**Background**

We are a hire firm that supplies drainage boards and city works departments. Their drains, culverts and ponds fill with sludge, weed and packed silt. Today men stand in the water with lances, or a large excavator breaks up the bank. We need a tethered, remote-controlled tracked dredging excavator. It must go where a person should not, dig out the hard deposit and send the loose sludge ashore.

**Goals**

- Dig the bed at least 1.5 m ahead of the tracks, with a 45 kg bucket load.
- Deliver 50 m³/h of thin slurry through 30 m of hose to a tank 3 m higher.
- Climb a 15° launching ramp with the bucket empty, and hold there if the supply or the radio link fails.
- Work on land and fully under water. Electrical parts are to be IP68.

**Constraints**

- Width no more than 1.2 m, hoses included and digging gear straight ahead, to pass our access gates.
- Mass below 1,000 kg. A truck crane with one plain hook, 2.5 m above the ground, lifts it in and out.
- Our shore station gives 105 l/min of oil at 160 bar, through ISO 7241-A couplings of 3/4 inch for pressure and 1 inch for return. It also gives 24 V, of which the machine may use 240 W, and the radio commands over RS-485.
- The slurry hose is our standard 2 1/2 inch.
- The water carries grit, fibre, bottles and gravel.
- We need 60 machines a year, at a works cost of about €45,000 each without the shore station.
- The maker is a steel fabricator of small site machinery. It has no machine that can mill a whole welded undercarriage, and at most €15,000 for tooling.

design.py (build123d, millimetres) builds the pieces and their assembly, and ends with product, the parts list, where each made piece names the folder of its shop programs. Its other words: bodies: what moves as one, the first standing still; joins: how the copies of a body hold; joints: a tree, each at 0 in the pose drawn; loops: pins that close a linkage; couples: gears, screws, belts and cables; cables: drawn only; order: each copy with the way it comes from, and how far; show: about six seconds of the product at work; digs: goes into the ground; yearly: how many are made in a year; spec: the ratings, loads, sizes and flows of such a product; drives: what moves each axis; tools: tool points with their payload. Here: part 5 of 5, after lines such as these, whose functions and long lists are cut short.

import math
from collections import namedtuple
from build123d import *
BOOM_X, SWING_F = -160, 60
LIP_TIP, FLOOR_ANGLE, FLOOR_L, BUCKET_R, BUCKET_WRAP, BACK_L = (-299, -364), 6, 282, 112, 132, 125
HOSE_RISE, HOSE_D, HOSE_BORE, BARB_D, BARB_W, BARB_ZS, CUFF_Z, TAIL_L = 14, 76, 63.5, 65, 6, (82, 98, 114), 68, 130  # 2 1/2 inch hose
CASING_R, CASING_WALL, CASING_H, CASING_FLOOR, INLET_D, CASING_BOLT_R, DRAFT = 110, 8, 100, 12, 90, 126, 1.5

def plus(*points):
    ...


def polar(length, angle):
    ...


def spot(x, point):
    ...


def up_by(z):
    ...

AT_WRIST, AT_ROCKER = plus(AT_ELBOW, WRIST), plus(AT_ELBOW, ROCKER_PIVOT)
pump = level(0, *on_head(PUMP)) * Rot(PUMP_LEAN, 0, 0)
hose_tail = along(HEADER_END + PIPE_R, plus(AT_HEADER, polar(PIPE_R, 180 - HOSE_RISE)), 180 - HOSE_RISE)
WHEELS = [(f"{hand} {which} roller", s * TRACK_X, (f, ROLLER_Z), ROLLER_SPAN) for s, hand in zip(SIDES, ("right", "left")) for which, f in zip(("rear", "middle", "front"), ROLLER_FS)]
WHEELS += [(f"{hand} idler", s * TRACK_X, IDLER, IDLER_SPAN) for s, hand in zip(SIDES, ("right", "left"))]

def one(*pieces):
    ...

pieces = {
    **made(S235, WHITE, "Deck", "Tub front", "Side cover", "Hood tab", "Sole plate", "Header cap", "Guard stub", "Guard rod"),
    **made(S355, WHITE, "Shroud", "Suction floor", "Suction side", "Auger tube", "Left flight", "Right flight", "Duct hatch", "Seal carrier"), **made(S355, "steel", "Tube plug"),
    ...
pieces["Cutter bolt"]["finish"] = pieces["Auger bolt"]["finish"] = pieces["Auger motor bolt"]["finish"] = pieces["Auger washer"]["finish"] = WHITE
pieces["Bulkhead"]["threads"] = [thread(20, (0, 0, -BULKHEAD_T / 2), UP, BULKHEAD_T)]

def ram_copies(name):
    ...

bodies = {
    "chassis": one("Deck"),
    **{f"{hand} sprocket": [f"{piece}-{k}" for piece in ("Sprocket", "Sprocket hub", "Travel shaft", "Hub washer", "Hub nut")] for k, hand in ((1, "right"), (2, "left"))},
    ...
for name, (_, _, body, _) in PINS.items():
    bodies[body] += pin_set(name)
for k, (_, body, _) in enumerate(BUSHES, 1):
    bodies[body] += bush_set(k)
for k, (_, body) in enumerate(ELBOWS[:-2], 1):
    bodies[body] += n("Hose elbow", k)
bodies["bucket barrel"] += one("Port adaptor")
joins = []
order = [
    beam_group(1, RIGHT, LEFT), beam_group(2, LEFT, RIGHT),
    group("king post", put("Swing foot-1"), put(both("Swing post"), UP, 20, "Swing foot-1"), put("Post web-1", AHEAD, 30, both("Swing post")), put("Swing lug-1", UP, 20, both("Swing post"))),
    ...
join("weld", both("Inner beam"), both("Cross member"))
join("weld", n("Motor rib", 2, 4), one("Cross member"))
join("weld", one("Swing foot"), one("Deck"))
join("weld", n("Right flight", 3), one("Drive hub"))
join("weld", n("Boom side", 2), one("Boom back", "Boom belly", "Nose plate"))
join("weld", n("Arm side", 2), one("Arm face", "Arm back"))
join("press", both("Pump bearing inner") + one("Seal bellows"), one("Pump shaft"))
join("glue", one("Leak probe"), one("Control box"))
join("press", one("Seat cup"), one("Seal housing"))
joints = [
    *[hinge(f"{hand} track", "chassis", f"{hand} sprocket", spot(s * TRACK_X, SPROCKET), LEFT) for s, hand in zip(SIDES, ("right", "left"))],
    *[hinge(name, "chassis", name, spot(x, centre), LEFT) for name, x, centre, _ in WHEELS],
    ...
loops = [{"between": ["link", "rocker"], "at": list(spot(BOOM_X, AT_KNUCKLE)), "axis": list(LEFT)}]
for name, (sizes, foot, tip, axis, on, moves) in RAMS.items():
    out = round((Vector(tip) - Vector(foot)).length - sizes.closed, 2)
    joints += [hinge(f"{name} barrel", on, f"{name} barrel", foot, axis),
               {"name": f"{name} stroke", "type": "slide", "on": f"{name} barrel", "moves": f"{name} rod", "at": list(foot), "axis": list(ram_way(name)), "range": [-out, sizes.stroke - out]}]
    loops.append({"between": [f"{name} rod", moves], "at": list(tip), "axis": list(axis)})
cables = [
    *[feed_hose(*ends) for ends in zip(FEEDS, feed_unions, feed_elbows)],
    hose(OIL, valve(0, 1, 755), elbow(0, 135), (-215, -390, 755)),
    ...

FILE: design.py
product = {
    "name": "Remote-controlled tracked dredging excavator robot",
    "yearly": 60,
    "pieces": pieces, "bodies": bodies, "joins": joins, "joints": joints, "loops": loops, "cables": cables, "order": order,
    "couples": [{"follows": f"{hand} idler", "drive": f"{hand} track", "between": [f"Idler-{k}", f"Sprocket-{k}"], "belt": f"Rubber track-{k}"} for k, hand in ((1, "right"), (2, "left"))]
    + [{"follows": name, "drive": f"{name.split()[0]} track", "between": [f"Roller-{k + 1}", f"Sprocket-{k // 3 + 1}"], "belt": f"Rubber track-{k // 3 + 1}"} for k, (name, *_) in enumerate(WHEELS[:6])],
    # At 160 bar a 63 bore pushes 50 kN and pulls 34 kN, a 50 bore 31 and 20 kN; rated is the pull and peak the push, on the lever in mid stroke.
    "drives": [
        *[{"joint": f"{hand} track", "by": [f"Travel motor-{k}", f"Travel shaft-{k}"], "rated": 620, "peak": 720, "speed": 115, "brake": True} for k, hand in ((1, "right"), (2, "left"))],
        {"joint": "swing", "by": ram_copies("swing"), "rated": 6400, "peak": 9400, "speed": 15, "brake": True},
        {"joint": "boom", "by": ram_copies("boom"), "rated": 6200, "peak": 9100, "speed": 25, "brake": True},
        {"joint": "arm", "by": ram_copies("arm"), "rated": 6600, "peak": 9600, "speed": 30, "brake": True},
        {"joint": "bucket", "by": ram_copies("bucket"), "rated": 1700, "peak": 2650, "speed": 50, "brake": True},
        {"joint": "lift", "by": ram_copies("right lift"), "rated": 7600, "peak": 11800, "speed": 10, "brake": True},  # the two lift cylinders together
        {"joint": "auger", "by": one("Auger motor", "Auger motor shaft"), "rated": 380, "peak": 450, "speed": 480},
        {"joint": "impeller", "by": one("Pump motor", "Pump motor shaft"), "rated": 62, "peak": 72, "speed": 12000}],
    "tools": [{"on": "Bucket lip-1", "at": list(spot(BOOM_X, plus(AT_WRIST, LIP_TIP, polar(30, FLOOR_ANGLE)))), "payload_kg": 45}],
    "digs": one("Bucket lip", "Bucket shell"),
    "show": [{"move": {"boom": 25, "arm": 45, "bucket": 45, "lift": 10}, "seconds": 1.2},
             {"move": {"boom": -8, "arm": 38}, "seconds": 0.8},
             {"move": {"boom": 2, "arm": 18, "bucket": -55}, "seconds": 1},
             {"move": {"boom": 15, "arm": 30, "swing": -38, "bucket": -80}, "seconds": 1},
             {"move": {"bucket": 55, "arm": 40}, "seconds": 0.7},
             {"move": {"lift": -5, "swing": 0, "auger": -720, "impeller": 3600, "right track": 240, "left track": 240}, "seconds": 2, "steady": True}],
    "spec": {"grams": 760000, "volts": 24, "watts": 240, "ip": 68,
             "flows": [{"of": "water", "bar": 2, "in": list((pump * up_by(CASING_FLOOR / 2)).position), "out": list((hose_tail * up_by(TAIL_L - 5)).position), "bore": 25}]},
}
